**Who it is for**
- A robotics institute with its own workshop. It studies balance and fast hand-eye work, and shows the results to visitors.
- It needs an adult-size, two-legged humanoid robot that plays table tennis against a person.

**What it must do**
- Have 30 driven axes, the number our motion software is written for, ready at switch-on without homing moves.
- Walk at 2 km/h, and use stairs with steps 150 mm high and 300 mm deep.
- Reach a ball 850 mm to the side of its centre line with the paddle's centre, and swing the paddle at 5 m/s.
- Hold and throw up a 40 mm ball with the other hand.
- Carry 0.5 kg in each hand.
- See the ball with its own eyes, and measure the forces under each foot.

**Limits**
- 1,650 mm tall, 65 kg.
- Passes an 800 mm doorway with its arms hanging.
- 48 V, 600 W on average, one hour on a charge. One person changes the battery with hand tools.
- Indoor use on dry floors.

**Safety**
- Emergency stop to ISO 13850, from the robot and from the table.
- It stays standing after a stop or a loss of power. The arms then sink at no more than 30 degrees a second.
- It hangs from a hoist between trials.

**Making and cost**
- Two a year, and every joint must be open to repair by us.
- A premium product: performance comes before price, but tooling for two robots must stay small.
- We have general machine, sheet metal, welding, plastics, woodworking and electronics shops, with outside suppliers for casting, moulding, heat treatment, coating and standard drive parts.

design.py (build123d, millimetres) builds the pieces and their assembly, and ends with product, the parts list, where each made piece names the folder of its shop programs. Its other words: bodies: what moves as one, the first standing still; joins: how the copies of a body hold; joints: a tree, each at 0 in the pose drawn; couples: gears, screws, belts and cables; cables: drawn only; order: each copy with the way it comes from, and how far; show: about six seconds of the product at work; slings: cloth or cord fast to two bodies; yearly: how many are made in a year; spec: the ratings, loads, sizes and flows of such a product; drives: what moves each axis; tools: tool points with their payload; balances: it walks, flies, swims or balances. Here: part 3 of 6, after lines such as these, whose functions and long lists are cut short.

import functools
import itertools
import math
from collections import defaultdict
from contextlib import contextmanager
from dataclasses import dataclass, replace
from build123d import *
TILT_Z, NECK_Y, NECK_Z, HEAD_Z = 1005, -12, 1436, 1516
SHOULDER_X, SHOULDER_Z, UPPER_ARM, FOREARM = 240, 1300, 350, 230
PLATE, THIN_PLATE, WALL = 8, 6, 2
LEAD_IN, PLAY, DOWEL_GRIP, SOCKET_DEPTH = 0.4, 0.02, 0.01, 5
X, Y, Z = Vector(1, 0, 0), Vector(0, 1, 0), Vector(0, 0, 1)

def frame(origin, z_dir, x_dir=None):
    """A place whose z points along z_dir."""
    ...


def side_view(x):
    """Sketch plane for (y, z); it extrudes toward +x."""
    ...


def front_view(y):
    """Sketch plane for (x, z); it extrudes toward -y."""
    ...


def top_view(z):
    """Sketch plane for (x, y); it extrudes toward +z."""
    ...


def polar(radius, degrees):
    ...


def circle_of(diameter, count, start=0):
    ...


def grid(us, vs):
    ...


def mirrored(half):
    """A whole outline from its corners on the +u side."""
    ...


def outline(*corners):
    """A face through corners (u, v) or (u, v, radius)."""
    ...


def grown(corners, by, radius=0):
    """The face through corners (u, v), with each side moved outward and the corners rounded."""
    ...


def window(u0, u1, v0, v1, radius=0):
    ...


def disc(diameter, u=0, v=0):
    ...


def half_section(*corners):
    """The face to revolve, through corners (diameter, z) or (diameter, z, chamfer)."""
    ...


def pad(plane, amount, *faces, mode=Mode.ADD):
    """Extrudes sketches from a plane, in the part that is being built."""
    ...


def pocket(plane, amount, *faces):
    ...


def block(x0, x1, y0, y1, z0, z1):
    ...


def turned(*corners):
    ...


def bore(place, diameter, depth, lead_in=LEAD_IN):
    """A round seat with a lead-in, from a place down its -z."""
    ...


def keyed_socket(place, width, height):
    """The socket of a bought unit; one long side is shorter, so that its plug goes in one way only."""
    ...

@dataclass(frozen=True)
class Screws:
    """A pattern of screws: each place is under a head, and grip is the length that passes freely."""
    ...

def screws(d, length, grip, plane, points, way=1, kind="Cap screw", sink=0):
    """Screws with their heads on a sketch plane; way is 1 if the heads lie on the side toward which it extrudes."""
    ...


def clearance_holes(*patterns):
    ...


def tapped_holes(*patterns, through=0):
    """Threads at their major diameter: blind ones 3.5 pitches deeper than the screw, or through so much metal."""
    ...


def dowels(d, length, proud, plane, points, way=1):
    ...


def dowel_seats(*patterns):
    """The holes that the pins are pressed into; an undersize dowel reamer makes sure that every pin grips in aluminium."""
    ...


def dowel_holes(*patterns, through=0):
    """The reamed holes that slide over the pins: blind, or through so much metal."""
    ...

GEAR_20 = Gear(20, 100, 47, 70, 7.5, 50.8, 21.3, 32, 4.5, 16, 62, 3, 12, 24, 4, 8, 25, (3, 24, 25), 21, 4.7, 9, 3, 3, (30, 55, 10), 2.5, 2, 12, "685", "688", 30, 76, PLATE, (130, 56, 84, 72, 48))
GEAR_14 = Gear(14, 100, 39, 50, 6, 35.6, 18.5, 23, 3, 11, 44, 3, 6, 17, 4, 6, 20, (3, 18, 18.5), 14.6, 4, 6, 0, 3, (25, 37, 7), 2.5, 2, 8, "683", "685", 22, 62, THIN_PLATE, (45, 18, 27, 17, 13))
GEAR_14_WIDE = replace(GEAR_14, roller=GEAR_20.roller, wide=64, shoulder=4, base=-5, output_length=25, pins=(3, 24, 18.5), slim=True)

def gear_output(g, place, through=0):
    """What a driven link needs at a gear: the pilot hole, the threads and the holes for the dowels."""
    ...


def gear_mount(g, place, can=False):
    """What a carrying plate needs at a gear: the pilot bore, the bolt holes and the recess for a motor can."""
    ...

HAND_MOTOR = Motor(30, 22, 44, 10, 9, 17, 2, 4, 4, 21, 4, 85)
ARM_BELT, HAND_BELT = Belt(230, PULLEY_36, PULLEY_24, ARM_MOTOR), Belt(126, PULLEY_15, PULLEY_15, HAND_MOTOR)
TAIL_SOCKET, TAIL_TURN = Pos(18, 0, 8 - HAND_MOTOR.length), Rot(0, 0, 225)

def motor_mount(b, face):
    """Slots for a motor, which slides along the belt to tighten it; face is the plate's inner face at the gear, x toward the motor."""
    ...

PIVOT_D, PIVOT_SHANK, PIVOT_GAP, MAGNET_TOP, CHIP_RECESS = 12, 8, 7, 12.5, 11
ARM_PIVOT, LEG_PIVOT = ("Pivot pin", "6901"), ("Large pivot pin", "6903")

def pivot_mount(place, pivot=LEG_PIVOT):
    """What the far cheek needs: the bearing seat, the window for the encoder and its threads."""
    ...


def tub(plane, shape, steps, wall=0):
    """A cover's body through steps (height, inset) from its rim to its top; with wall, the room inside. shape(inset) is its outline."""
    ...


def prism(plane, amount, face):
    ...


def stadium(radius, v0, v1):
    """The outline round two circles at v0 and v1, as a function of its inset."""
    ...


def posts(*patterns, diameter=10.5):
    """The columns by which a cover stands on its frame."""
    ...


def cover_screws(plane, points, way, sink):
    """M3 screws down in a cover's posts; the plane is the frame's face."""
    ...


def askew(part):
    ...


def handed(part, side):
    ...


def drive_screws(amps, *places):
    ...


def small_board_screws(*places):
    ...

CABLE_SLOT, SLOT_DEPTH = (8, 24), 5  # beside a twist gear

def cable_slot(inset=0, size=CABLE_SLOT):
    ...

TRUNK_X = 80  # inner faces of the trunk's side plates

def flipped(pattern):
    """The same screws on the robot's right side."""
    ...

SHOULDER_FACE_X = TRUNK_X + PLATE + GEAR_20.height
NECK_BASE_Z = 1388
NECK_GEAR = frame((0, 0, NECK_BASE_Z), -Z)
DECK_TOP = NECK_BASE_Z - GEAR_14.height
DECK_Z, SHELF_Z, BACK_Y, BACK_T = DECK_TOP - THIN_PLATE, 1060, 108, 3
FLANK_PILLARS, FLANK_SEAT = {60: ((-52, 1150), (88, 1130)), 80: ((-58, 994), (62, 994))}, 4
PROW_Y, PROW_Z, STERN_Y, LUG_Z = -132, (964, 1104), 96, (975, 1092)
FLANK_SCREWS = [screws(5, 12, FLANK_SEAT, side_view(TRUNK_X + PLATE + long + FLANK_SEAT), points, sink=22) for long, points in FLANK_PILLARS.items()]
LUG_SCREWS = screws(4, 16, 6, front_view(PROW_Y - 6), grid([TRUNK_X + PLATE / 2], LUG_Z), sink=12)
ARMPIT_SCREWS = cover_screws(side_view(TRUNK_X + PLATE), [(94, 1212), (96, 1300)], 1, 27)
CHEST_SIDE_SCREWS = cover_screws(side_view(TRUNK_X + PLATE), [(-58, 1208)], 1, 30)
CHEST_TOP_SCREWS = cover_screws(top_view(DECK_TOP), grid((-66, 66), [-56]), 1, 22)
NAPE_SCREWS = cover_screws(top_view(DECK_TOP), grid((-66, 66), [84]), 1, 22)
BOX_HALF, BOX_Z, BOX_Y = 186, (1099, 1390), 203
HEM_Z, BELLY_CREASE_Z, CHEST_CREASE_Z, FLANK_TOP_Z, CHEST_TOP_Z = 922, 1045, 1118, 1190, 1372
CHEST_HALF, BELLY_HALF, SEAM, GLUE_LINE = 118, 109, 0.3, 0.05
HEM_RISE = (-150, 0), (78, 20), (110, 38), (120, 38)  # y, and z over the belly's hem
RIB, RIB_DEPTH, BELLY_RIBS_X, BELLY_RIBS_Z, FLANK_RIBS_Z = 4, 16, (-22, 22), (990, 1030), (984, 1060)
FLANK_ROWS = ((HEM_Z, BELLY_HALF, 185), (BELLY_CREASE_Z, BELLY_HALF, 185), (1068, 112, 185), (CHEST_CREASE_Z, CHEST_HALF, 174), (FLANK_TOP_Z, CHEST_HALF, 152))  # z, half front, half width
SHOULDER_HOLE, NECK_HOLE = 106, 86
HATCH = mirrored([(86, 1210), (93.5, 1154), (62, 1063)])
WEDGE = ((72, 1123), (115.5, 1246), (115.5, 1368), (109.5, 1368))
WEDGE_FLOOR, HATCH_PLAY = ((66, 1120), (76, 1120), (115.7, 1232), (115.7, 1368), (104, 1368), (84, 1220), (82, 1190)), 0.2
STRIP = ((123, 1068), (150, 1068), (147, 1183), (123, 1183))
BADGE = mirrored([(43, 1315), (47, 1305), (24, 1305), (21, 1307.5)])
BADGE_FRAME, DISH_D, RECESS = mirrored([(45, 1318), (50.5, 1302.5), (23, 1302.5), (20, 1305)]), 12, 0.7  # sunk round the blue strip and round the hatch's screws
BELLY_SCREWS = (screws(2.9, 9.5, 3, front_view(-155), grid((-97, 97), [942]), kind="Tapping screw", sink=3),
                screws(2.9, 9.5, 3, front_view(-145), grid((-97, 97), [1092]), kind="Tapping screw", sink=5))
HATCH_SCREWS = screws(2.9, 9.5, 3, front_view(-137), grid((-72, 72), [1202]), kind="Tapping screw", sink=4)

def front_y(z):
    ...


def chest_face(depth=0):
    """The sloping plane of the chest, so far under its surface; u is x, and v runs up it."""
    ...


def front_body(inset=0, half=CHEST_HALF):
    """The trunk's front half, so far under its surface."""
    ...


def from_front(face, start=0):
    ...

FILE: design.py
def flank_body(wall=0):
    def section(z, front_half, half):
        y, w = front_y(z) + 1.02 * wall, half - 1.05 * wall
        return (top_view(z) * outline(*mirrored([(front_half - 0.45 * wall, y), (w, y + w - front_half + 0.45 * wall), (w, 78 - 0.4 * wall), (w - 28 + 0.6 * wall, 114 - wall)]))).outer_wire()

    first, *middle, last = FLANK_ROWS
    return Solid.make_loft([section(first[0] - wall, *first[1:]), *(section(*row) for row in middle), section(last[0] - wall, *last[1:])], ruled=True)


def belly_outline(extra=0):
    return outline(*mirrored([(BELLY_HALF + extra, HEM_Z - 10 * extra), (BELLY_HALF + extra, BELLY_CREASE_Z), (CHEST_HALF + extra, CHEST_CREASE_Z - SEAM / 2 + extra)]))


def make_belly_panel():
    low, high = BELLY_RIBS_Z
    ribs = [block(-100, 100, -170, PROW_Y, z, z + RIB) for z in BELLY_RIBS_Z]
    ribs += [prism(side_view(x - RIB / 2), RIB, outline((PROW_Y, high), (PROW_Y, low - 20), (front_y(HEM_Z), HEM_Z + 2), (-170, HEM_Z + 2), (-170, high))) for x in BELLY_RIBS_X]
    with BuildPart() as belly:
        add((front_body() - (front_body(WALL, 130) - posts(*BELLY_SCREWS, diameter=11))) & prism(front_view(-100), 100, belly_outline()))
        add(from_front(grown(HATCH, SEAM)), mode=Mode.SUBTRACT)
        add((front_body(WALL) - front_body(2 * WALL)) & prism(front_view(-100), 100, window(-58, 58, 1055, 1066)))  # ledge under the hatch
        add([rib & front_body(1) for rib in ribs])
        clearance_holes(*BELLY_SCREWS)
    return belly.part


def make_chest_panel():
    lugs = [block(x - 8, x + 8, -134, -125, 1196, 1216) + block(x - 8, x + 8, -137.5, -125, 1211, 1216) for x in (-72, 72)]
    with BuildPart() as chest:
        add(front_body() - (front_body(WALL, CHEST_HALF - WALL) - posts(CHEST_TOP_SCREWS, CHEST_SIDE_SCREWS, flipped(CHEST_SIDE_SCREWS))))
        add(block(-130, 130, -200, -SEAM / 2, CHEST_CREASE_Z + SEAM / 2, 1400), mode=Mode.INTERSECT)
        add(block(-130, 130, -128, 0, 1100, FLANK_TOP_Z + SEAM), mode=Mode.SUBTRACT)
        add([from_front(face, 90) for face in (grown(HATCH, SEAM), outline(*WEDGE), outline(*((-x, z) for x, z in WEDGE)), outline(*BADGE))], mode=Mode.SUBTRACT)
        add(from_front(outline(*BADGE_FRAME), 90) - front_body(RECESS), mode=Mode.SUBTRACT)
        add(lugs)
        pocket(side_view(-130), 260, disc(SHOULDER_HOLE, 0, SHOULDER_Z))
        pocket(top_view(CHEST_TOP_Z), -WALL, disc(NECK_HOLE))
        clearance_holes(CHEST_TOP_SCREWS, CHEST_SIDE_SCREWS, flipped(CHEST_SIDE_SCREWS))
        tapped_holes(HATCH_SCREWS, through=9)
    return chest.part


def make_chest_hatch():
    with BuildPart() as hatch:
        add((front_body() - (front_body(WALL) - posts(HATCH_SCREWS, diameter=DISH_D + 2))) & prism(front_view(-100), 100, outline(*HATCH)))
        pocket(chest_face(), -RECESS, *(disc(DISH_D, *at) for at in on_chest([(p.position.X, p.position.Z) for p in HATCH_SCREWS.places])))
        add([from_front(outline(*((way * x, z) for x, z in WEDGE))) for way in (1, -1)], mode=Mode.SUBTRACT)
        for way in (1, -1):  # its back stands clear of the wedges' floors
            add(front_body(WALL - HATCH_PLAY) & from_front(grown([(way * x, z) for x, z in WEDGE_FLOOR], 1)), mode=Mode.SUBTRACT)
        clearance_holes(HATCH_SCREWS)
    return hatch.part


def make_hatch_boss():
    base, top = mirrored([(19, 1174), (31, 1119), (25, 1098)]), mirrored([(13, 1171), (18, 1119), (16, 1101)])
    with BuildPart() as boss:
        add(Solid.make_loft([(front_view(y) * outline(*corners)).outer_wire() for y, corners in ((-140, base), (-152, base), (-161, top))], ruled=True))
        add(front_body(), mode=Mode.SUBTRACT)
    return boss.part


def on_chest(corners):
    """Corners (x, z) as they lie in the chest's sloping plane."""
    return [(x, chest_face().to_local_coords(Vector(x, front_y(z), z)).Y) for x, z in corners]


def make_chest_wedge(side):
    """The black floor behind a wedge of the chest."""
    with BuildPart() as floor:
        add((front_body(WALL + GLUE_LINE) - front_body(WALL + 1.5)) & from_front(outline(*WEDGE_FLOOR), 90))
    return handed(floor.part, side)


def make_chest_strip():
    with BuildPart() as strip:
        pad(Plane.XY, 2, outline(*on_chest(mirrored([(51, 1319), (51, 1301)]))))
    return strip.part


def make_flank(side):
    """One side of the trunk, from the belly's edge round to the middle of the back."""
    lugs = [block(90, 122, p.position.Y + 3, p.position.Y + 13, p.position.Z - 7, p.position.Z + 7) & flank_body(1) for s in BELLY_SCREWS for p in s.places if p.position.X > 0]
    lugs += [block(TRUNK_X - 4, end, front, PROW_Y, z - 10, z + 10) & flank_body(1) for z, front, end in zip(LUG_Z, (-146, -142), (134, 122))]
    (low, high), wall_x = FLANK_RIBS_Z, FLANK_ROWS[0][2]
    lining = flank_body(1) - (flank_body(RIB_DEPTH) & block(-200, 200, -200, STERN_Y, 900, 1400))
    ribs = [lining & block(0, 200, front, 200, z, z + RIB) for z, front in ((low, -120), (high, 0))]
    ribs += [prism(front_view(y + RIB / 2), RIB, outline((wall_x, low + 2), (wall_x - RIB_DEPTH, low + 2), (wall_x - WALL, HEM_Z + 10), (wall_x, HEM_Z + 10))) for y in (FLANK_PILLARS[80][0][0], 0, FLANK_PILLARS[80][1][0])]
    with BuildPart() as flank:
        add(flank_body() - (flank_body(WALL) - posts(*FLANK_SCREWS, diameter=20) - ribs))
        add([block(-200, SEAM / 2, -200, 200, 900, 1400), block(0, 200, -200, -150.5, BELLY_CREASE_Z, 1400), block(-200, 200, BACK_Y - SEAM, 200, BOX_Z[0] - 1, 1400), prism(front_view(-100), 100, belly_outline(SEAM)),
             block(0, CHEST_HALF + SEAM, -200, -128 + SEAM, CHEST_CREASE_Z, 1400), block(0, CHEST_HALF - WALL, -200, 200, FLANK_TOP_Z - 4, 1400), prism(front_view(-70), 100, outline(*STRIP))], mode=Mode.SUBTRACT)
        pocket(side_view(0), 200, outline(*((y, HEM_Z + z) for y, z in HEM_RISE), *((y, HEM_Z - 5) for y, _ in (HEM_RISE[-1], HEM_RISE[0]))))
        pocket(top_view(HEM_Z), 20, window(0, 200, -200, front_y(HEM_Z) + WALL))  # blunts the hem's front corner for the nozzle
        add(lugs)
        clearance_holes(*FLANK_SCREWS, LUG_SCREWS)
        tapped_holes(*BELLY_SCREWS)
    return handed(flank.part, side)


def make_armpit_panel(side):
    with BuildPart() as panel:
        add(posts(replace(ARMPIT_SCREWS, sink=ARMPIT_SCREWS.sink - 2)))
        pad(side_view(CHEST_HALF - WALL), WALL, window(SEAM / 2, BACK_Y - SEAM, FLANK_TOP_Z + SEAM, DECK_Z - 1) - disc(SHOULDER_HOLE, 0, SHOULDER_Z))
        clearance_holes(ARMPIT_SCREWS)
    return handed(panel.part, side)


def make_flank_vent(side):
    with BuildPart() as vent:
        add((flank_body(WALL) - flank_body(WALL + 1.5)) & prism(front_view(-95), 100, outline((122.3, 1064), (153, 1064), (148, 1186), (122.3, 1186))))
    return handed(vent.part, side)


def make_nape_cover():
    shape = lambda i: outline(*mirrored([(CHEST_HALF - i, SEAM / 2 - 5 * i), (CHEST_HALF - i, 62 - 0.4 * i), (104 - i, 72 - 0.6 * i), (104 - i, BACK_Y - SEAM + 5 * i)]))
    steps = [(DECK_TOP + SEAM, 0), (CHEST_TOP_Z, 0)]
    with BuildPart() as nape:
        add(tub(Plane.XY, shape, steps))
        add(tub(Plane.XY, shape, steps, WALL), mode=Mode.SUBTRACT)
        add([post & block(-200, 200, 0, 200, 0, CHEST_TOP_Z) for post in posts(NAPE_SCREWS)])
        pocket(top_view(CHEST_TOP_Z), -WALL, disc(NECK_HOLE))
        pocket(side_view(-130), 260, disc(SHOULDER_HOLE, 0, SHOULDER_Z))
        clearance_holes(NAPE_SCREWS)
    return nape.part


# ---------------------------------------------------------------- neck and head
NECK_D, NECK_FLOOR_Z = 94, NECK_BASE_Z + PLATE
NECK_SLOT = Rot(0, 0, 90) * Pos(36, 0, 0)
NOD_GEAR = frame((-30, NECK_Y, NECK_Z), X, Z)
HEAD_PLATE_X, BAR_Z = NOD_GEAR.position.X + GEAR_14.height, 1514
HEAD_R, FACE_HALF, EAR_X, EYES_APART, EYES_Z = 128, 105, 110, 128, 1535
NECK_EAR_SCREWS = screws(4, 16, PLATE, top_view(NECK_BASE_Z), grid([NOD_GEAR.position.X - PLATE / 2], (-9, 9)), -1)
BAR_SCREWS = screws(3, 12, THIN_PLATE, top_view(BAR_Z + THIN_PLATE), grid([HEAD_PLATE_X + THIN_PLATE / 2], (-36, 0, 36)))
CAMERA_SCREWS = screws(3, 10, THIN_PLATE, top_view(BAR_Z), grid((-8, 8), [-54]), -1)
HEAD_DRIVE = Pos(-16, 0, BAR_Z + THIN_PLATE) * Rot(0, 0, 90)
SKULL_POINTS, EAR_POINTS = (grid((-y, y), [BAR_Z + THIN_PLATE / 2]) for y in (53, 22))
SKULL_SCREWS = screws(3, 12, 2 * WALL, side_view(FACE_HALF + WALL), SKULL_POINTS, kind="Button screw")
EAR_CAP_SCREWS = screws(3, 12, 3 * WALL, side_view(FACE_HALF + 2 * WALL), EAR_POINTS, kind="Button screw", sink=22)
SKULL_HOLES = screws(3, 12, 3 * WALL, side_view(FACE_HALF + WALL), SKULL_POINTS + EAR_POINTS)
JAW_SLOPE, JAW_ANGLE = 46, 28  # the black jaw: how far its middle lies below the ear, and half its spread
VISOR = mirrored([(22, 1537), (39, 1562), (99.5, 1560), (99.5, 1508), (21, 1477), (12, 1490)])  # ends 4 short of the side frames
RIM_FLANGE = mirrored([(39, 1567), *((102.4, z) for z in range(1564, 1503, -12)), (22, 1472)])
VISOR_R, VISOR_T = HEAD_R - WALL - 1.5, 2.2
CREST_SIDES = [((way * 23, 1622), (way * 36, 1568)) for way in (1, -1)]
CREST_BARS = [((-half, z), (half, z)) for half, z in ((23, 1622), (26.5, 1607))]
CREST_SEAM, CREST_SEAM_DEPTH = 1.5, 0.6
FRAME_R, EAR_SEAT_D, NECK_HALF, TRIM_R, CHEEK_DRAFT = HEAD_R + 2, 124, 50, 3.2, 1.5
CREST_GROOVES = {ends: SlotArc(Edge.make_line(*ends), CREST_SEAM).face() for ends in CREST_SIDES + CREST_BARS}
NECK_OPENING = outline(*mirrored([(NECK_HALF, HEAD_Z - 140), (NECK_HALF, HEAD_Z - 107, 8), (0, HEAD_Z - 89, 110)]))
VISOR_OPENING, CREST_SLOT = grown(VISOR, 0, TRIM_R), window(-18, 18, 1610.5, 1617.5, TRIM_R)  # corners rounded for the cutter


def make_neck_collar():
    with BuildPart() as collar:
        revolve(half_section((0, NECK_BASE_Z), (NECK_D - 4, NECK_BASE_Z), (NECK_D - 4, CHEST_TOP_Z + 1.5), (NECK_D, CHEST_TOP_Z + 1.5), (NECK_D, 1404, 0.6), (NECK_D - 4, 1404), (NECK_D - 4, NECK_FLOOR_Z),
                             (0, NECK_FLOOR_Z)).moved(Pos(0, 0, -NECK_BASE_Z)), Axis.Z)
        gear_output(GEAR_14, Pos(0, 0, -NECK_BASE_Z) * NECK_GEAR, through=PLATE)
        pocket(Plane(NECK_SLOT), PLATE, cable_slot())
        clearance_holes(NECK_EAR_SCREWS.moved(Pos(0, 0, -NECK_BASE_Z)))
    return collar.part


def make_neck_ear():
    with BuildPart() as ear:
        pad(side_view(NOD_GEAR.position.X), -PLATE, outline((-16, NECK_FLOOR_Z), (16, NECK_FLOOR_Z), (16, 1412, 8), (NECK_Y + 14, NECK_Z + 16, 14), (NECK_Y - 16, NECK_Z + 16, 16),
                                                            (NECK_Y - 16, NECK_Z - 10, 12), (-16, 1410, 8)))
        gear_output(GEAR_14, NOD_GEAR, through=PLATE)
        tapped_holes(NECK_EAR_SCREWS)
    return ear.part


def make_head_plate():
    with BuildPart() as plate:
        pad(side_view(HEAD_PLATE_X), THIN_PLATE, outline((NECK_Y - 28, NECK_Z - 28, 28), (NECK_Y + 28, NECK_Z - 28, 28), (NECK_Y + 28, 1456, 20), (44, 1498, 10), (44, BAR_Z),
                                                         (-44, BAR_Z), (-44, 1498, 10), (NECK_Y - 28, 1456, 20)))
        pocket(side_view(HEAD_PLATE_X), THIN_PLATE, outline((-30, 1470, 7), (12, 1470, 7), (31, 1498, 7), (-32, 1498, 7)))
        gear_mount(GEAR_14, NOD_GEAR, can=True)
        tapped_holes(BAR_SCREWS)
    return plate.part


def cheek_line(y, depth):
    """Corners (x, y) along a cheek of the head, so far under its surface; the cheeks have draft toward the face and the back."""
    x = FACE_HALF - depth - y * math.tan(math.radians(CHEEK_DRAFT))
    return [(x, y), (FACE_HALF - depth, 0), (x, -y)]


def make_camera_bar():
    with BuildPart() as bar:
        pad(top_view(BAR_Z), THIN_PLATE, outline(*mirrored([*cheek_line(58, WALL), (84, -68, 6)])))
        pocket(top_view(BAR_Z), THIN_PLATE, window(24, 88, -38, 40, 9), window(-88, -38, -38, 40, 9), window(-42, 42, -61, -46, 7))
        clearance_holes(BAR_SCREWS, *(CAMERA_SCREWS.moved(Pos(x, 0, 0)) for x in (-EYES_APART / 2, EYES_APART / 2)))
        tapped_holes(SKULL_SCREWS, EAR_CAP_SCREWS, flipped(SKULL_SCREWS), flipped(EAR_CAP_SCREWS))
        tapped_holes(drive_screws(6, HEAD_DRIVE), through=THIN_PLATE)
    return bar.part


def make_camera():
    with BuildPart() as camera:
        pad(top_view(BAR_Z + THIN_PLATE), 2 * (EYES_Z - BAR_Z - THIN_PLATE), window(-15, 15, -69, -39, 2))
        pad(front_view(-69), 22, disc(20, 0, EYES_Z))
        pocket(front_view(-91), -2, disc(15, 0, EYES_Z))
        tapped_holes(CAMERA_SCREWS)
        keyed_socket(frame((0, -39, EYES_Z), Y, Z), 14, 6)
    return camera.part


def ball(radius):
    """A sphere round the head's centre, with its poles at the ears."""
    return Pos(0, 0, HEAD_Z) * Rot(0, 90, 0) * Rot(0, 0, 180) * Solid.make_sphere(radius)


def jaw():
    """The cone from the head's centre that takes in the left side of the jaw."""
    radius, length = polar(150, 90 - JAW_ANGLE)
    return Pos(0, 0, HEAD_Z) * Rot(0, 90 + JAW_SLOPE, 0) * turned((0, length / 2), (radius, length / 2), (2 * radius, length), (0, length))


def between(x0, x1):
    return block(x0, x1, -140, 140, 1380, 1660)


def from_centre(corners):
    """The pyramid from the head's centre through corners (x, z) on its face."""
    centre = Vector(0, 0, HEAD_Z)
    tips = [Vector(x, -math.sqrt(HEAD_R ** 2 - x ** 2 - (z - HEAD_Z) ** 2), z - HEAD_Z) for x, z in corners]
    return Solid.make_loft([Wire.make_polygon([centre + tip * (y / tip.Y) for tip in tips]) for y in (-10, -140)], ruled=True)


def between_cheeks(depth=0):
    return prism(top_view(1380), 280, outline(*mirrored(cheek_line(140, depth))))


def skull(depth=0):
    """The head's shape, so far under its surface, with flat cheeks under the side frames."""
    return ball(HEAD_R - depth) & between_cheeks(depth)


def head_half(front):
    add(skull() - skull(WALL))
    add(block(-140, 140, *((-SEAM / 2, 140) if front else (-140, SEAM / 2)), 1380, 1660), mode=Mode.SUBTRACT)
    pocket(front_view(140), 280, NECK_OPENING)
    clearance_holes(SKULL_HOLES, flipped(SKULL_HOLES))

def make_face_shell():
    with BuildPart() as face:
        head_half(True)
        add([from_front(VISOR_OPENING), from_front(CREST_SLOT)], mode=Mode.SUBTRACT)
        add([from_front(CREST_GROOVES[ends]) - ball(HEAD_R - CREST_SEAM_DEPTH) for ends in CREST_SIDES], mode=Mode.SUBTRACT)
        for ends in CREST_BARS:  # across the slope a seam is a notch, with its floor square to the cutter
            low = ends[0][1] - CREST_SEAM / 2
            floor = Solid.make_cylinder(math.sqrt((HEAD_R - CREST_SEAM_DEPTH) ** 2 - (low - HEAD_Z) ** 2), 3 * CREST_SEAM, Plane.XY.offset(low - CREST_SEAM))
            add(from_front(CREST_GROOVES[ends]) - floor, mode=Mode.SUBTRACT)
    return face.part


def make_rear_shell():
    with BuildPart() as rear:
        head_half(False)
    return rear.part


def make_visor_rim():
    """Lines the visor's window; its flange lies on the inside of the face."""
    with BuildPart() as rim:
        add(ball(HEAD_R - 0.3) & from_front(grown(VISOR, -0.2, TRIM_R + 0.2)))
        add(ball(HEAD_R - WALL) & from_centre(RIM_FLANGE))
        add(from_front(grown(VISOR, -4.5)), mode=Mode.SUBTRACT)
        add(ball(VISOR_R), mode=Mode.SUBTRACT)
    return rim.part


def make_visor():
    with BuildPart() as visor:
        add((ball(VISOR_R) - ball(VISOR_R - VISOR_T)) & from_front(window(-97.5, 97.5, 1476, 1562)))
    return visor.part


def make_crest_strip():
    with BuildPart() as strip:
        add((ball(HEAD_R - WALL) - ball(HEAD_R - WALL - 2)) & from_front(window(-22, 22, 1607, 1620)))
        add((ball(HEAD_R - 0.3) - ball(HEAD_R - WALL - 1)) & from_front(window(-17.8, 17.8, 1610.7, 1617.3, TRIM_R)))
    return strip.part


def make_side_frame():
    """The black band that frames the face and the jaw; the ear cap covers its screws."""
    with BuildPart() as band:
        add([ball(FRAME_R) & prism(side_view(EAR_X), -10, disc(151, 0, HEAD_Z)), ball(FRAME_R) & jaw() & between(NECK_HALF + 1, EAR_X)])
        add(between_cheeks(-0.4) - (jaw() - ball(HEAD_R + SEAM)), mode=Mode.SUBTRACT)
        add([post - between_cheeks() for post in posts(SKULL_HOLES, diameter=7)])  # the formed cheeks bear on these pads only
        pocket(side_view(FACE_HALF + WALL), 5, disc(EAR_SEAT_D, 0, HEAD_Z))
        clearance_holes(SKULL_HOLES)
    return band.part


def make_ear_cap():
    with BuildPart() as cap:
        add(ball(FRAME_R) & between(EAR_X, 140))
        pad(side_view(EAR_X), FACE_HALF + WALL - EAR_X, disc(EAR_SEAT_D - 0.4, 0, HEAD_Z))
        add((ball(FRAME_R - WALL) & prism(side_view(100), 40, disc(EAR_SEAT_D - 5, 0, HEAD_Z))) - posts(EAR_CAP_SCREWS), mode=Mode.SUBTRACT)
        clearance_holes(EAR_CAP_SCREWS)
    return askew(cap.part)


# ---------------------------------------------------------------- shoulder, drawn round its centre
ROOT_X, FORK_Y, ROOT_HALF, SHELL_Y, HOOD_X = SHOULDER_FACE_X - SHOULDER_X, 36, 48, (45, 84), -66
ARM_PITCH_GEAR = frame((ROOT_X, 0, 0), -X, Z)
ROOT_SLOT, ROOT_SLOT_Y, ROOT_SLOT_Z = (10, 18), 19, 39  # the bus passes the lower rear slot, which is lined
ROOT_SLOTS = grid((-ROOT_SLOT_Y, ROOT_SLOT_Y), (-ROOT_SLOT_Z, ROOT_SLOT_Z))
ARM_ROLL_GEAR, ARM_ROLL_PIVOT = frame((0, FORK_Y - GEAR_20.height, 0), Y, X), frame((0, PIVOT_GAP - FORK_Y, 0), -Y, X)
TWIST_GEAR = frame((0, 0, -51), -Z)
FORK_SCREWS = screws(4, 16, PLATE, front_view(FORK_Y + PLATE), grid([ROOT_X + PLATE / 2], (-17, 0, 17)), -1)
FORK_DOWELS = dowels(4, 12, 5, front_view(FORK_Y), grid([ROOT_X + PLATE / 2], (-27, 27)), -1)
SHELL_SCREWS = screws(4, 45, SHELL_Y[1] - FORK_Y - PLATE, front_view(SHELL_Y[1]), [(-33, 29), (-33, -29), (-89, 42), (-89, -42)], -1, "Button screw")
DISC_SCREWS = screws(3, 8, WALL, side_view(ROOT_X - WALL), grid([0], (-43, 43)), -1, "Button screw")
SHOULDER_DRIVE = frame((ROOT_X + PLATE, 0, 0), X, Z)
CAP_SCREWS = cover_screws(side_view(22), grid((-13, 13), [-41.5]), 1, 56)
TO_FRONT = Rot(180, 0, 0)
CHEEK_BOARD = frame((-80, FORK_Y + PLATE, 0), Y, -Z)
FUSE_BOARD = {"left": CHEEK_BOARD, "right": CHEEK_BOARD * Rot(0, 0, 180)}  # one board serves both arms, with its inlet below its outlet
INSERT_T, CAP_BOSS_D, CAP_BOSS_HEIGHT = 1.5, 40, 4


def make_shoulder_base():
    with BuildPart() as base:
        pad(side_view(ROOT_X), PLATE, window(-FORK_Y, FORK_Y, -ROOT_HALF, ROOT_HALF))
        pocket(side_view(ROOT_X), PLATE, *(Pos(y, z) * Rot(0, 0, 90) * cable_slot(size=ROOT_SLOT) for y, z in ROOT_SLOTS))
        gear_output(GEAR_20, ARM_PITCH_GEAR, through=PLATE)
        tapped_holes(FORK_SCREWS, FORK_SCREWS.moved(TO_FRONT))
        dowel_seats(FORK_DOWELS, FORK_DOWELS.moved(TO_FRONT))
        tapped_holes(DISC_SCREWS, drive_screws(20, SHOULDER_DRIVE), through=PLATE)
    return base.part


def make_shoulder_cheek(front):
    plane, turn = (front_view(-FORK_Y), TO_FRONT) if front else (front_view(FORK_Y + PLATE), Location())
    with BuildPart() as cheek:
        pad(plane, PLATE, outline((ROOT_X, -ROOT_HALF), (-80, -ROOT_HALF, 10), (-45, -38, 20), (38, -38, 38), (38, 38, 38), (-45, 38, 20), (-80, ROOT_HALF, 10), (ROOT_X, ROOT_HALF)))
        pocket(plane, PLATE, window(-63, -43, -29, 29, 9), window(-92, -68, -12, 12, 7))
        if front:
            pivot_mount(ARM_ROLL_PIVOT, ARM_PIVOT)
        else:
            gear_mount(GEAR_20, ARM_ROLL_GEAR, can=True)
        clearance_holes(FORK_SCREWS.moved(turn))
        dowel_holes(FORK_DOWELS.moved(turn), through=PLATE)
        tapped_holes(SHELL_SCREWS.moved(turn), small_board_screws(turn * CHEEK_BOARD), through=PLATE)
    return cheek.part


def make_shoulder_block():
    """Joins the roll gear's output to that of the upper arm's twist gear."""
    low, gear_y, pin_y = TWIST_GEAR.position.Z - GEAR_14_WIDE.base, ARM_ROLL_GEAR.position.Y, ARM_ROLL_PIVOT.position.Y
    with BuildPart() as shoulder:
        pad(side_view(-22), 44, outline((pin_y, low), (21, low), (21, low + 9), (gear_y, low + 9), (gear_y, 21), (pin_y, 21)))
        gear_output(GEAR_20, ARM_ROLL_GEAR, through=gear_y - pin_y)
        gear_output(GEAR_14_WIDE, TWIST_GEAR, through=9)
        tapped_holes(CAP_SCREWS, flipped(CAP_SCREWS))
    return shoulder.part


def half_oval(root, length, half):
    return lambda i=0: Face(Wire([Edge.make_ellipse(length - i, half - i, Plane((root, 0, 0)), -90, 90), Edge.make_line((root, half - i), (root, i - half))]))


def insert_outline(extra=0):
    face = half_oval(ROOT_X, 168 + extra, 57 + extra)() & window(ROOT_X + 11 - extra, 100, -70, 70)
    face = face.faces()[0]
    return face.fillet_2d(5, face.vertices().group_by(Axis.X)[0])


def make_shoulder_shell():
    """The black half oval before or behind a shoulder; at the root, two of them meet over the fork."""
    shape, steps = half_oval(ROOT_X, 184, 70), [(0, 0), (9 - SHELL_Y[1], 0), (3.5 - SHELL_Y[1], 2), (-SHELL_Y[1], 7)]
    with BuildPart() as shell:
        add(tub(front_view(0), shape, steps))
        add((tub(front_view(0), shape, [*steps[:-1], (1.5 - SHELL_Y[1], 6)], WALL) & block(ROOT_X + WALL, 100, -9, 99, -99, 99)) - posts(SHELL_SCREWS, diameter=9), mode=Mode.SUBTRACT)
        add([block(HOOD_X, 100, -1, SHELL_Y[0], -99, 99), block(-120, 100, -1, SEAM / 2, -99, 99), block(-120, ROOT_X + WALL + 1, -1, FORK_Y + PLATE + 5, -ROOT_HALF - 1, ROOT_HALF + 1)], mode=Mode.SUBTRACT)
        pocket(front_view(SHELL_Y[1]), INSERT_T, insert_outline(SEAM))
        pocket(front_view(SHELL_Y[1]), 5, window(-80, -44, -36, 36, 8), window(-22, 26, -22, 22, 12))
        clearance_holes(SHELL_SCREWS)
    return shell.part


def make_shoulder_insert():
    with BuildPart() as insert:
        pad(front_view(SHELL_Y[1]), INSERT_T, insert_outline())
        clearance_holes(SHELL_SCREWS)
    return insert.part


def make_shoulder_disc():
    """Closes the gap between chest and shoulder, over the harness's loop."""
    steps, shape = [(ROOT_X - 15.5, 0), (ROOT_X - 3, 0), (ROOT_X, 3)], lambda i: disc(134 - 2 * i)
    with BuildPart() as ring:
        add(tub(side_view(0), shape, steps))
        add(tub(side_view(0), shape, steps, WALL), mode=Mode.SUBTRACT)
        pocket(side_view(ROOT_X), -WALL, disc(GEAR_20.od + 5), *(window(y - 10, y + 10, z - 11, z + 6, 4.5) if z > 0 else window(y - 10, y + 10, z - 6, z + 11, 4.5) for y, z in ROOT_SLOTS))
        clearance_holes(DISC_SCREWS)
    return askew(ring.part)


def make_shoulder_cap():
    """The dark hood on the upper arm's root, between the two shells."""
    shape = lambda i: outline((-5 * i, 42 - i), (62 - 0.4 * i, 42 - i), (80 - i, 24 - 0.4 * i), (80 - i, i - 55), (-5 * i, i - 55))
    with BuildPart() as cap:
        pad(front_view(FORK_Y - 1), 2 * FORK_Y - 2, shape(0))
        add(prism(front_view(FORK_Y - 1 - WALL), 2 * (FORK_Y - 1 - WALL), shape(WALL)) - posts(CAP_SCREWS, diameter=9.5), mode=Mode.SUBTRACT)
        add(frame((80, 0, 0), X) * turned((0, 0), (CAP_BOSS_D, 0), (CAP_BOSS_D, CAP_BOSS_HEIGHT, 3), (0, CAP_BOSS_HEIGHT)))
        for y in (FORK_Y, 1 + WALL - FORK_Y + 0.5):
            pocket(front_view(y), WALL + 1.5, disc(77))
        pocket(top_view(-56), 9, disc(74))
        clearance_holes(CAP_SCREWS)
    return cap.part


# ---------------------------------------------------------------- upper arm
ELBOW_X, ELBOW_PIN_X, ARM_CHEEK_R, ARM_COVER_R, ARM_HALF = 3, -26, 32, 41, 44
ELBOW_GEAR, ELBOW_PIVOT = frame((ELBOW_X, 0, 0), X, Z), frame((ELBOW_PIN_X, 0, 0), -X, Z)
AT_ELBOW, AT_WRIST = Pos(0, 0, -UPPER_ARM), Pos(0, 0, -FOREARM)
ARM_OUTER_X, ARM_INNER_X = ELBOW_X + GEAR_14.height, ELBOW_PIN_X - PIVOT_GAP
ARM_TOP_Z = TWIST_GEAR.position.Z - GEAR_14.height
ARM_COVER_X, ARM_COVER_Z, ARM_COVER_TOP, ARM_COLLAR_D, ARM_COLLAR_HEIGHT = (-45, 65), -277, -84, 78, 32
ARM_SLOT = Pos(32, 0, 0)
ARM_WEB_Z = -226, -150
# The elbow's black face is a rubber apron, which folds as the arm bends. It leans back from a flat on the filler to a bridge under the arm's cover.
FILLER_X, DRUM_R = (ARM_INNER_X + 1, ARM_OUTER_X - 1.5), 39
APRON_T, APRON_Z, APRON_LEAN = 1, (-17, 64), Rot(-6, 0, 0)
BRIDGE_T, BRIDGE_Z = 10, (57, 98)
BRIDGE_POINTS = grid([BRIDGE_T / 2 - DRUM_R], (BRIDGE_Z[1] - 6, BRIDGE_Z[1] - 18))
ARM_TOP_SCREWS = screws(3, 12, 3, top_view(ARM_TOP_Z - 3), grid((ARM_INNER_X - PLATE / 2, ARM_OUTER_X + THIN_PLATE / 2), (-26, 26)), sink=3)
ARM_COLLAR_SCREWS = screws(3, 10, THIN_PLATE, top_view(ARM_TOP_Z - THIN_PLATE), circle_of(64, 4, 45), -1)
ARM_TOP_DOWELS = {outer: dowels(3, 10, 4, top_view(ARM_TOP_Z - THIN_PLATE), [(x, 0)]) for outer, x in ((True, ARM_OUTER_X + THIN_PLATE / 2), (False, ARM_INNER_X - PLATE / 2))}
ARM_WEB_DOWELS = {outer: dowels(3, 10, 4, side_view(x), grid([0], (-165, -211)), 1 if outer else -1) for outer, x in ((True, ARM_OUTER_X), (False, ARM_INNER_X))}
ARM_WEB_SCREWS, BRIDGE_SCREWS = ({True: screws(3, 12, THIN_PLATE, side_view(ARM_OUTER_X + THIN_PLATE), points), False: screws(3, 12, 5, side_view(ARM_INNER_X - 5), points, -1, sink=3)}
                                 for points in (grid([0], (-156, -220)), BRIDGE_POINTS))
ARM_CHEEK_SCREWS = {outer: (ARM_WEB_SCREWS[outer], BRIDGE_SCREWS[outer].moved(AT_ELBOW * APRON_LEAN)) for outer in (True, False)}
ARM_DRIVES, ARM_RELAYS = ([frame((4, way * THIN_PLATE / 2, z), Y * way, X) for z in (-170, -206)] for way in (-1, 1))
ARM_HALF_SCREWS = {True: cover_screws(side_view(ARM_OUTER_X + THIN_PLATE), grid([0], (-114, -202)), 1, 16),
                   False: screws(3, 10, 4, side_view(ARM_COVER_X[0]), grid([0], (-114, -202)), -1, "Button screw")}
ELBOW_COVER_SCREWS = {True: cover_screws(side_view(ARM_OUTER_X + THIN_PLATE), grid((-21, 21), [-308]), 1, 45), False: cover_screws(side_view(ARM_INNER_X - PLATE), grid((-21, 21), [-308]), -1, 18)}
BLISTER_SEAM_Z, COLLAR_SEAM, COLLAR_SEAM_DEPTH = -325, 1, 0.4
ELBOW_COVER_SHAPE = {True: stadium(ARM_COVER_R, -UPPER_ARM - 6, -276), False: stadium(ARM_COVER_R, -UPPER_ARM - 8, -286)}


def make_arm_top():
    with BuildPart() as top:
        pad(top_view(ARM_TOP_Z), -THIN_PLATE, window(ARM_INNER_X - PLATE - 0.5, ARM_OUTER_X + THIN_PLATE + 1.5, -39, 39, 6))
        pocket(top_view(ARM_TOP_Z), -THIN_PLATE, ARM_SLOT * cable_slot())
        gear_mount(GEAR_14_WIDE, TWIST_GEAR, can=True)
        clearance_holes(ARM_TOP_SCREWS, ARM_COLLAR_SCREWS)
        dowel_holes(*ARM_TOP_DOWELS.values(), through=THIN_PLATE)
    return top.part


def collar_seams(diameter, height):
    """The seam of the covers runs on up a collar, at the front and at the back."""
    pocket(Plane.XY, height, *(window(-COLLAR_SEAM / 2, COLLAR_SEAM / 2, way * (diameter / 2 - COLLAR_SEAM_DEPTH), way * diameter) for way in (1, -1)))


def make_arm_collar():
    with BuildPart() as collar:
        revolve(half_section((53.5, 0), (ARM_COLLAR_D, 0), (ARM_COLLAR_D, ARM_COLLAR_HEIGHT, 0.6), (ARM_COLLAR_D - 3.5, ARM_COLLAR_HEIGHT), (ARM_COLLAR_D - 3.5, 4.5), (53.5, 4.5)), Axis.Z)
        pocket(Plane.XY, SLOT_DEPTH, ARM_SLOT * cable_slot())
        collar_seams(ARM_COLLAR_D, ARM_COLLAR_HEIGHT)
        tapped_holes(ARM_COLLAR_SCREWS.moved(Pos(0, 0, -ARM_TOP_Z)), through=4.5)
    return collar.part


def make_arm_cheek(outer):
    """It is turned over for the other arm, and so has the bridge's holes at both edges."""
    plane, thickness = (side_view(ARM_OUTER_X), THIN_PLATE) if outer else (side_view(ARM_INNER_X - PLATE), PLATE)
    with BuildPart() as cheek:
        pad(plane, thickness, outline(*mirrored([(ARM_CHEEK_R, ARM_TOP_Z - THIN_PLATE), (ARM_CHEEK_R, -UPPER_ARM - ARM_CHEEK_R, ARM_CHEEK_R)])))
        pocket(plane, thickness, window(-24, 24, -148, -122, 7), window(-24, 24, -195, -171, 7), *([] if outer else [window(-16, 16, -270, -228, 7)]))
        if not outer:  # the harness lies in one of these slots where the elbow's filler sweeps past
            pocket(plane, thickness, *(window(y - 5, y + 5, 16 - UPPER_ARM, -278, 5) for y in (-11, 11)))
            notches = (Pos(0, -UPPER_ARM) * outline((34 * way, 4), (20 * way, 30, 4), (34 * way, 38)) for way in (1, -1))
            pocket(plane, thickness, *notches)  # the forearm's sleeve comes here at full bend
        if outer:
            gear_mount(GEAR_14, AT_ELBOW * ELBOW_GEAR)
            motor_mount(ARM_BELT, AT_ELBOW * ELBOW_GEAR * Pos(0, 0, GEAR_14.height))
        else:
            pivot_mount(AT_ELBOW * ELBOW_PIVOT, ARM_PIVOT)
        clearance_holes(*ARM_CHEEK_SCREWS[outer], flipped(ARM_CHEEK_SCREWS[outer][1]).moved(Rot(0, 0, 180)))
        dowel_holes(ARM_WEB_DOWELS[outer], through=thickness)
        dowel_seats(ARM_TOP_DOWELS[outer])
        tapped_holes(ARM_TOP_SCREWS)
        tapped_holes(ARM_HALF_SCREWS[outer], ELBOW_COVER_SCREWS[outer], through=thickness)
    return cheek.part


def make_arm_web():
    with BuildPart() as web:
        pad(front_view(THIN_PLATE / 2), THIN_PLATE, window(ARM_INNER_X, ARM_OUTER_X, *ARM_WEB_Z) - window(-5, 13, -218, -158, 7))
        tapped_holes(*ARM_WEB_SCREWS.values())
        tapped_holes(drive_screws(6, *ARM_DRIVES), small_board_screws(*ARM_RELAYS), through=THIN_PLATE)
        dowel_seats(*ARM_WEB_DOWELS.values())
    return web.part


def make_elbow_bridge():
    with BuildPart() as bridge:
        pad(front_view(BRIDGE_T - DRUM_R), BRIDGE_T, window(ARM_INNER_X, ARM_OUTER_X, *BRIDGE_Z))
        tapped_holes(*BRIDGE_SCREWS.values())
    return bridge.part


def make_elbow_apron():
    with BuildPart() as apron:
        pad(front_view(-DRUM_R), APRON_T, window(*FILLER_X, *APRON_Z, 1))
    return apron.part


def make_arm_cover(outer):
    """One half of the chamfered box round the upper arm."""
    way, top = 1 if outer else -1, ARM_COVER_TOP
    end = ARM_COVER_X[outer]

    def body(wall):
        def ring(y, bevel):
            x, low, high, corner = abs(end) - wall - bevel, ARM_COVER_Z + wall + bevel, top - wall - bevel, 13 if outer else 5
            return (front_view(y) * outline(*((way * u, z) for u, z in ((SEAM / 2 - wall, low), (x - 4, low), (x, low + 4), (x, high - corner), (x - corner, high), (SEAM / 2 - wall, high))))).outer_wire()

        half, bevel = ARM_HALF - wall, 7 - 0.6 * wall
        return Solid.make_loft([ring(-half, bevel), ring(bevel - half, 0), ring(half - bevel, 0), ring(half, bevel)], ruled=True)

    with BuildPart() as cover:
        add(body(0) - (body(WALL) - posts(ARM_HALF_SCREWS[outer])))
        pocket(top_view(top + 1), -8, disc(ARM_COLLAR_D + 1))
        pocket(top_view(ARM_TOP_Z + 0.3), -THIN_PLATE - 1, window(ARM_INNER_X - PLATE - 1, ARM_OUTER_X + THIN_PLATE + 2, -39.5, 39.5, 6))
        pocket(top_view(ARM_COVER_Z), 4.5, window(-70, 70, -38.5, 38.5))
        pocket(side_view(way * 36), way * 40, ELBOW_COVER_SHAPE[outer](-0.4))
        clearance_holes(ARM_HALF_SCREWS[outer])
    return cover.part


def make_elbow_cover(outer):
    shape = ELBOW_COVER_SHAPE[outer]
    steps = [(41, 0), (59, 0), (72, 2), (82, 9)] if outer else [(-38.5, 0), (-49, 0), (-57, 7)]
    blister, rise = stadium(26, -UPPER_ARM + 6, -278), [(80, 0), (82, 0), (93, 6)]
    with BuildPart() as cover:
        add([tub(side_view(0), shape, steps), *([tub(side_view(0), blister, rise)] if outer else [])])
        for room in [tub(side_view(0), shape, steps, WALL), *([tub(side_view(0), blister, rise, WALL)] if outer else [])]:
            add(room - posts(ELBOW_COVER_SCREWS[outer]), mode=Mode.SUBTRACT)
        if outer:
            add(block(83, 95, -30, 30, BLISTER_SEAM_Z, BLISTER_SEAM_Z + 1) - tub(side_view(0), blister, rise, 0.6), mode=Mode.SUBTRACT)
        pocket(side_view(ARM_OUTER_X + THIN_PLATE + 0.5 if outer else ARM_INNER_X - PLATE - 0.5), -12 if outer else 12, window(-ARM_CHEEK_R - 0.5, ARM_CHEEK_R + 0.5, -300, -200))
        clearance_holes(ELBOW_COVER_SCREWS[outer])
    return cover.part


# ---------------------------------------------------------------- elbow block and forearm, drawn round the elbow
TURN_GEAR = frame((0, 0, -42), -Z)
FORE_TOP_Z = TURN_GEAR.position.Z - GEAR_14.height
BLOCK_HALF, SLEEVE_D, SLEEVE_Z, SLEEVE_BEAD, COLLAR_SPIGOT = 17, 72, (-62, -34), (75, 4), 21
FORE_SLOT = Pos(-29.5, 0, 0)
WRIST_X, FORE_HALF, FORE_COVER_HALF = 21, 34, 44
WRIST_GEAR = frame((WRIST_X, 0, 0), X, Z)
FORE_OUTER_X, FORE_INNER_X, FORE_WEB_Z = WRIST_X + GEAR_14.height, -42, -162
DRUM_SCREWS = cover_screws(front_view(-BLOCK_HALF), grid((-21, -11), [6]), 1, 22)  # under the apron
FORE_COLLAR_SCREWS = screws(2.5, 10, THIN_PLATE, top_view(FORE_TOP_Z - THIN_PLATE), [polar(29.5, a) for a in (0, 135, 225)], -1)
SLEEVE_SCREWS = Screws("Button screw", 3, 4, 2, tuple(frame((*polar(SLEEVE_D / 2, a), -46), (*polar(1, a), 0), Z) for a in (-122, -58, 58, 122)))
FORE_TOP_SCREWS = screws(3, 10, 3, top_view(FORE_TOP_Z - 3), grid([FORE_OUTER_X + THIN_PLATE / 2], (-20, 0, 20)) + grid((-35, 42), (THIN_PLATE / 2 - FORE_HALF, FORE_HALF - THIN_PLATE / 2)), sink=3)
FORE_TOP_DOWELS = dowels(3, 10, 4, top_view(FORE_TOP_Z - THIN_PLATE), grid([FORE_OUTER_X + THIN_PLATE / 2], (-29, 29)))
FORE_WEB_SCREWS = screws(3, 10, 3, side_view(FORE_OUTER_X + 3), grid((THIN_PLATE / 2 - FORE_HALF, FORE_HALF - THIN_PLATE / 2), (-104, -138)), sink=3)
FORE_DRIVES = [frame((-18, FORE_HALF - THIN_PLATE, -144), -Y, X), frame((40, FORE_HALF - THIN_PLATE, -112), -Y, Z), frame((-18, THIN_PLATE - FORE_HALF, -144), Y, X)]


def both_faces(d, length, grip, points, kind, sink=0):
    one, other = (screws(d, length, grip, front_view(way * (sink - FORE_COVER_HALF)), points, way, kind, sink) for way in (1, -1))
    return replace(one, places=one.places + other.places)


HOUSING_SCREWS = both_faces(3, 16, FORE_COVER_HALF - FORE_HALF - 2, [(FORE_OUTER_X + THIN_PLATE / 2, -156)], "Button screw")
LAP_SCREWS = both_faces(3, 14, FORE_COVER_HALF - FORE_HALF, [(-5, -93), (-5, -152)], "Button screw")


def make_elbow_block():
    low = TURN_GEAR.position.Z
    with BuildPart() as elbow:
        pad(front_view(BLOCK_HALF), 2 * BLOCK_HALF, outline((ELBOW_PIN_X, low), (BLOCK_HALF, low), (BLOCK_HALF, low + 11), (ELBOW_X, low + 11), (ELBOW_X, 16), (ELBOW_PIN_X, 16)))
        tapped_holes(GEAR_14.output_screws.moved(ELBOW_GEAR))
        dowel_holes(GEAR_14.output_dowels.moved(ELBOW_GEAR))
        gear_output(GEAR_14, TURN_GEAR)
        bore(ELBOW_PIVOT, PIVOT_D, PIVOT_SHANK + 2)
        bore(ELBOW_PIVOT * Pos(0, 0, -PIVOT_SHANK - 2), GEAR_14.spigot, ELBOW_X - ELBOW_PIN_X)  # in line with the pin's seat
        tapped_holes(DRUM_SCREWS, DRUM_SCREWS.moved(Pos(sum(p.position.X for p in DRUM_SCREWS.places), 0, 0) * Rot(0, 0, 180)))
    return elbow.part


def make_elbow_filler(side):
    """A drum with a flat for the apron; a skirt runs from it down to the forearm's sleeve."""
    low = SLEEVE_Z[1] + 0.5

    def body(wall):
        r = DRUM_R - wall
        drum = prism(side_view(FILLER_X[0] - wall), FILLER_X[1] - FILLER_X[0] + 2 * wall, outline((wall, r), (-r, r, r - 1), (-r, wall - 40, 22 - wall), (wall, wall - 40)))
        return APRON_LEAN * drum + prism(top_view(0), low - wall, disc(SLEEVE_D - 2 * wall) & window(-30, 30, -40, -20))

    with BuildPart() as filler:
        add(body(0) - (body(WALL) - posts(DRUM_SCREWS)))
        pocket(top_view(low), -20, window(-60, 60, -60, 60))
        clearance_holes(DRUM_SCREWS)
    return handed(filler.part, side)


def make_forearm_collar():
    step = SLEEVE_Z[0] - FORE_TOP_Z
    top = step + COLLAR_SPIGOT
    with BuildPart() as collar:
        revolve(half_section((53.5, 0), (SLEEVE_D + 1, 0), (SLEEVE_D + 1, step, 0.5), (SLEEVE_D - 4.05, step), (SLEEVE_D - 4.05, top, LEAD_IN), (SLEEVE_D - 8.5, top), (SLEEVE_D - 8.5, 4.5), (53.5, 4.5)), Axis.Z)
        pocket(Plane.XY, SLOT_DEPTH, FORE_SLOT * cable_slot())
        collar_seams(SLEEVE_D + 1, step)
        tapped_holes(FORE_COLLAR_SCREWS.moved(Pos(0, 0, -FORE_TOP_Z)), through=4.5)
        tapped_holes(replace(SLEEVE_SCREWS, grip=1).moved(Pos(0, 0, -FORE_TOP_Z)), through=4)
    return collar.part


def make_forearm_sleeve():
    (bead_d, bead), top = SLEEVE_BEAD, SLEEVE_Z[1] - SLEEVE_Z[0]
    with BuildPart() as sleeve:
        revolve(half_section((SLEEVE_D - 4, 0, LEAD_IN), (bead_d, 0, 0.5), (bead_d, bead), (SLEEVE_D, bead + 1.5), (SLEEVE_D, top), (SLEEVE_D - 4, top)), Axis.Z)
        clearance_holes(replace(SLEEVE_SCREWS, grip=3).moved(Pos(0, 0, -SLEEVE_Z[0])))
    return sleeve.part


def make_forearm_top():
    with BuildPart() as top:
        pad(top_view(FORE_TOP_Z), -THIN_PLATE, window(FORE_INNER_X, FORE_OUTER_X + THIN_PLATE + 1.5, -FORE_HALF - 2, FORE_HALF + 2, 3))
        pocket(top_view(FORE_TOP_Z), -THIN_PLATE, window(37, 55, -22, 22, 7), FORE_SLOT * cable_slot())
        gear_mount(GEAR_14, TURN_GEAR, can=True)
        clearance_holes(FORE_TOP_SCREWS, FORE_COLLAR_SCREWS)
        dowel_holes(FORE_TOP_DOWELS, through=THIN_PLATE)
    return top.part


def make_forearm_cheek():
    with BuildPart() as cheek:
        pad(side_view(FORE_OUTER_X), THIN_PLATE, outline(*mirrored([(FORE_HALF + 2, FORE_TOP_Z - THIN_PLATE), (FORE_HALF + 2, -170, 20), (28, -200, 20), (28, -FOREARM - 28, 28)])))
        pocket(side_view(FORE_OUTER_X), THIN_PLATE, window(-20, 20, -125, -102, 7))
        gear_mount(GEAR_14, AT_WRIST * WRIST_GEAR)
        motor_mount(ARM_BELT, AT_WRIST * WRIST_GEAR * Pos(0, 0, GEAR_14.height))
        clearance_holes(FORE_WEB_SCREWS)
        tapped_holes(FORE_TOP_SCREWS, HOUSING_SCREWS)
        dowel_seats(FORE_TOP_DOWELS)
    return cheek.part


def make_forearm_web():
    """Drawn at the rear; the front one is the same piece."""
    with BuildPart() as web:
        pad(front_view(FORE_HALF), THIN_PLATE, outline((FORE_INNER_X, FORE_WEB_Z), (FORE_OUTER_X, FORE_WEB_Z), (FORE_OUTER_X, FORE_TOP_Z - THIN_PLATE), (FORE_INNER_X, FORE_TOP_Z - THIN_PLATE)))
        pocket(front_view(FORE_HALF), THIN_PLATE, window(3, 32, -154, -96, 7), window(-29, -11, -132, -80, 6.5))
        tapped_holes(FORE_TOP_SCREWS, FORE_WEB_SCREWS)
        tapped_holes(drive_screws(6, *FORE_DRIVES[:2]), LAP_SCREWS, through=THIN_PLATE)
    return web.part


def forearm_body(wall=0):
    """The L-shaped housing, with its leg rounded about the wrist."""
    w, half = wall, FORE_COVER_HALF - wall
    front = outline((w - 47, FORE_TOP_Z + WALL - w, 5 - w), (72 - w, FORE_TOP_Z + WALL - w, 4 - w), (72 - w, -280), (33 - w, -280), (33 - w, -189 + w, 8), (19 - w, w - 165, 6), (w - 47, w - 165, 7 - w))
    side = outline(*mirrored([(half, -60), (half, -185, 40), (33 - w, -FOREARM - 33 + w, 30 - w)]))
    return prism(front_view(60), 120, front) & prism(side_view(-60), 140, side)


def make_forearm_housing(outer):
    """The outer half carries the hood over the wrist's belt."""
    hood, steps = stadium(30, -FOREARM + 2, -142), [(66, 0), (82, 0), (87, 5)]
    pattern = HOUSING_SCREWS if outer else LAP_SCREWS
    with BuildPart() as housing:
        add(forearm_body())
        if outer:
            add(tub(side_view(0), hood, steps))
            add(tub(side_view(0), hood, steps, WALL), mode=Mode.SUBTRACT)
        add(forearm_body(WALL) - posts(pattern, diameter=7.5), mode=Mode.SUBTRACT)
        add(block(*((-60, SEAM / 2) if outer else (-SEAM / 2, 100)), -60, 60, -300, 0), mode=Mode.SUBTRACT)
        add(block(-20, 40, -FORE_HALF - 2.5, FORE_HALF + 2.5, -200, -160), mode=Mode.SUBTRACT)  # the hand swings here
        pocket(top_view(FORE_TOP_Z), WALL, disc(SLEEVE_D + 3))
        clearance_holes(pattern)
    return housing.part


# ---------------------------------------------------------------- wrist and hands, drawn round the wrist
HAND_PLATE_Y, FLANGE_Y, BRACKET_T, BLADE_T = 18, -32, 4, 6
HAND_PLATE = frame((0, HAND_PLATE_Y, 0), Y, Z)
HAND_HUB_Z = 6.5
GEARHEAD_D, GEARHEAD_PILOT, FLANGE_D, FLANGE_T, FLANGE_PILOT = 29, 12, 26, 6, 5
GEARHEAD_SCREWS = screws(2.5, 8, HAND_MOTOR.plate, top_view(HAND_MOTOR.plate), circle_of(22, 4, 45))
TOOL_Y = FLANGE_Y - BRACKET_T  # the front of either bracket
FLANGE_SCREWS = {"right": screws(3, 8, BRACKET_T, front_view(TOOL_Y), circle_of(12, 3)), "left": screws(2.5, 8, BRACKET_T, front_view(TOOL_Y), circle_of(20, 4, 45))}
# A plate closes each wrist in front. On the right the motor stands out through a bush in it; on the left it ends behind a smaller one.
WRIST_PLATE_Y, WRIST_PLATE_T, WRIST_HALF, WRIST_LOW, WRIST_TOP = {"right": -14, "left": -26.5}, 3, 20, -17, 61
MOTOR_BUSHES = {"right": (24.4, 26, 29), "left": (12, 16, 20)}  # bore, shank, flange
HAND_MOTOR_PLACE = HAND_PLATE * Pos(HAND_BELT.centres, 0, 0)
MOTOR_LEAD = HAND_MOTOR_PLACE * TAIL_TURN * TAIL_SOCKET
LEDGE_Z, PLUG_SIZE = 29, (7, 8, 17)  # the ball sensor's plug lies against the edge of the left plate, over a ledge
SENSOR_PLUG = Pos(-WRIST_HALF - PLUG_SIZE[0] / 2, WRIST_PLATE_Y["left"], LEDGE_Z + 2.5)
# The spare length of the right motor's lead hangs in a sleeve behind the paddle's bracket.
LOOP_D, LOOP_BORE, LOOP_R, LOOP_AT, LOOP_LEAN, LOOP_TOP = 10, 6, 9, (2, -44), 23, -11
LOOP_PLANE = front_view(HAND_PLATE_Y + HAND_MOTOR.plate + LOOP_D / 2 - 0.5)  # its ends are bonded to the wrist block, which flattens them a little
BLADE_AT, BLADE_SPOTS = (-4, -137), ((-3, -148), (7, -148))
BLADE_SCREWS = screws(2.9, 9.5, BRACKET_T, front_view(FLANGE_Y), [(-28, -76), *BLADE_SPOTS], -1, "Tapping screw")
# The ball's cup tapers to its mouth and points a little down; a finger of sheet clamps its flange and lies along its top.
CUP_AT, CUP_TILT, CUP_LENGTH, CUP_ENDS, CUP_WALL, CUP_FLOOR, BALL_D = (-28, -87), 16, 46, (58, 48), 2.5, 3, 40
CUP_PLACE = frame((CUP_AT[0], TOOL_Y, CUP_AT[1]), (0, *polar(-1, CUP_TILT)), X)
FINGER_T, FINGER_BEND, FINGER_ROOT, FINGER_LENGTH, FINGER_WIDTH = 1.5, 68, -54.6, 34, 13
FINGER_Y, FINGER_BAR = TOOL_Y - CUP_FLOOR, (-44, 9, -53, -43)
FINGER_SCREWS = screws(3, 8, CUP_FLOOR + FINGER_T, front_view(FINGER_Y - FINGER_T), grid((-39, -11), [-48]))
CUP_EAR_SCREWS = screws(3, 6, CUP_FLOOR, front_view(FINGER_Y), grid([6], (-92, -101)))
BALL_SENSOR = -28, -8, -42, -14
BALL_SENSOR_SCREWS = screws(2.5, 8, BRACKET_T, front_view(FLANGE_Y), grid([-18], (-23, -36)), -1)


def wrist_plate_screws(side):
    return screws(2.5, 8, WRIST_PLATE_T, front_view(WRIST_PLATE_Y[side] - WRIST_PLATE_T), grid([WRIST_X - THIN_PLATE / 2], (-13, 13)), kind="Button screw")
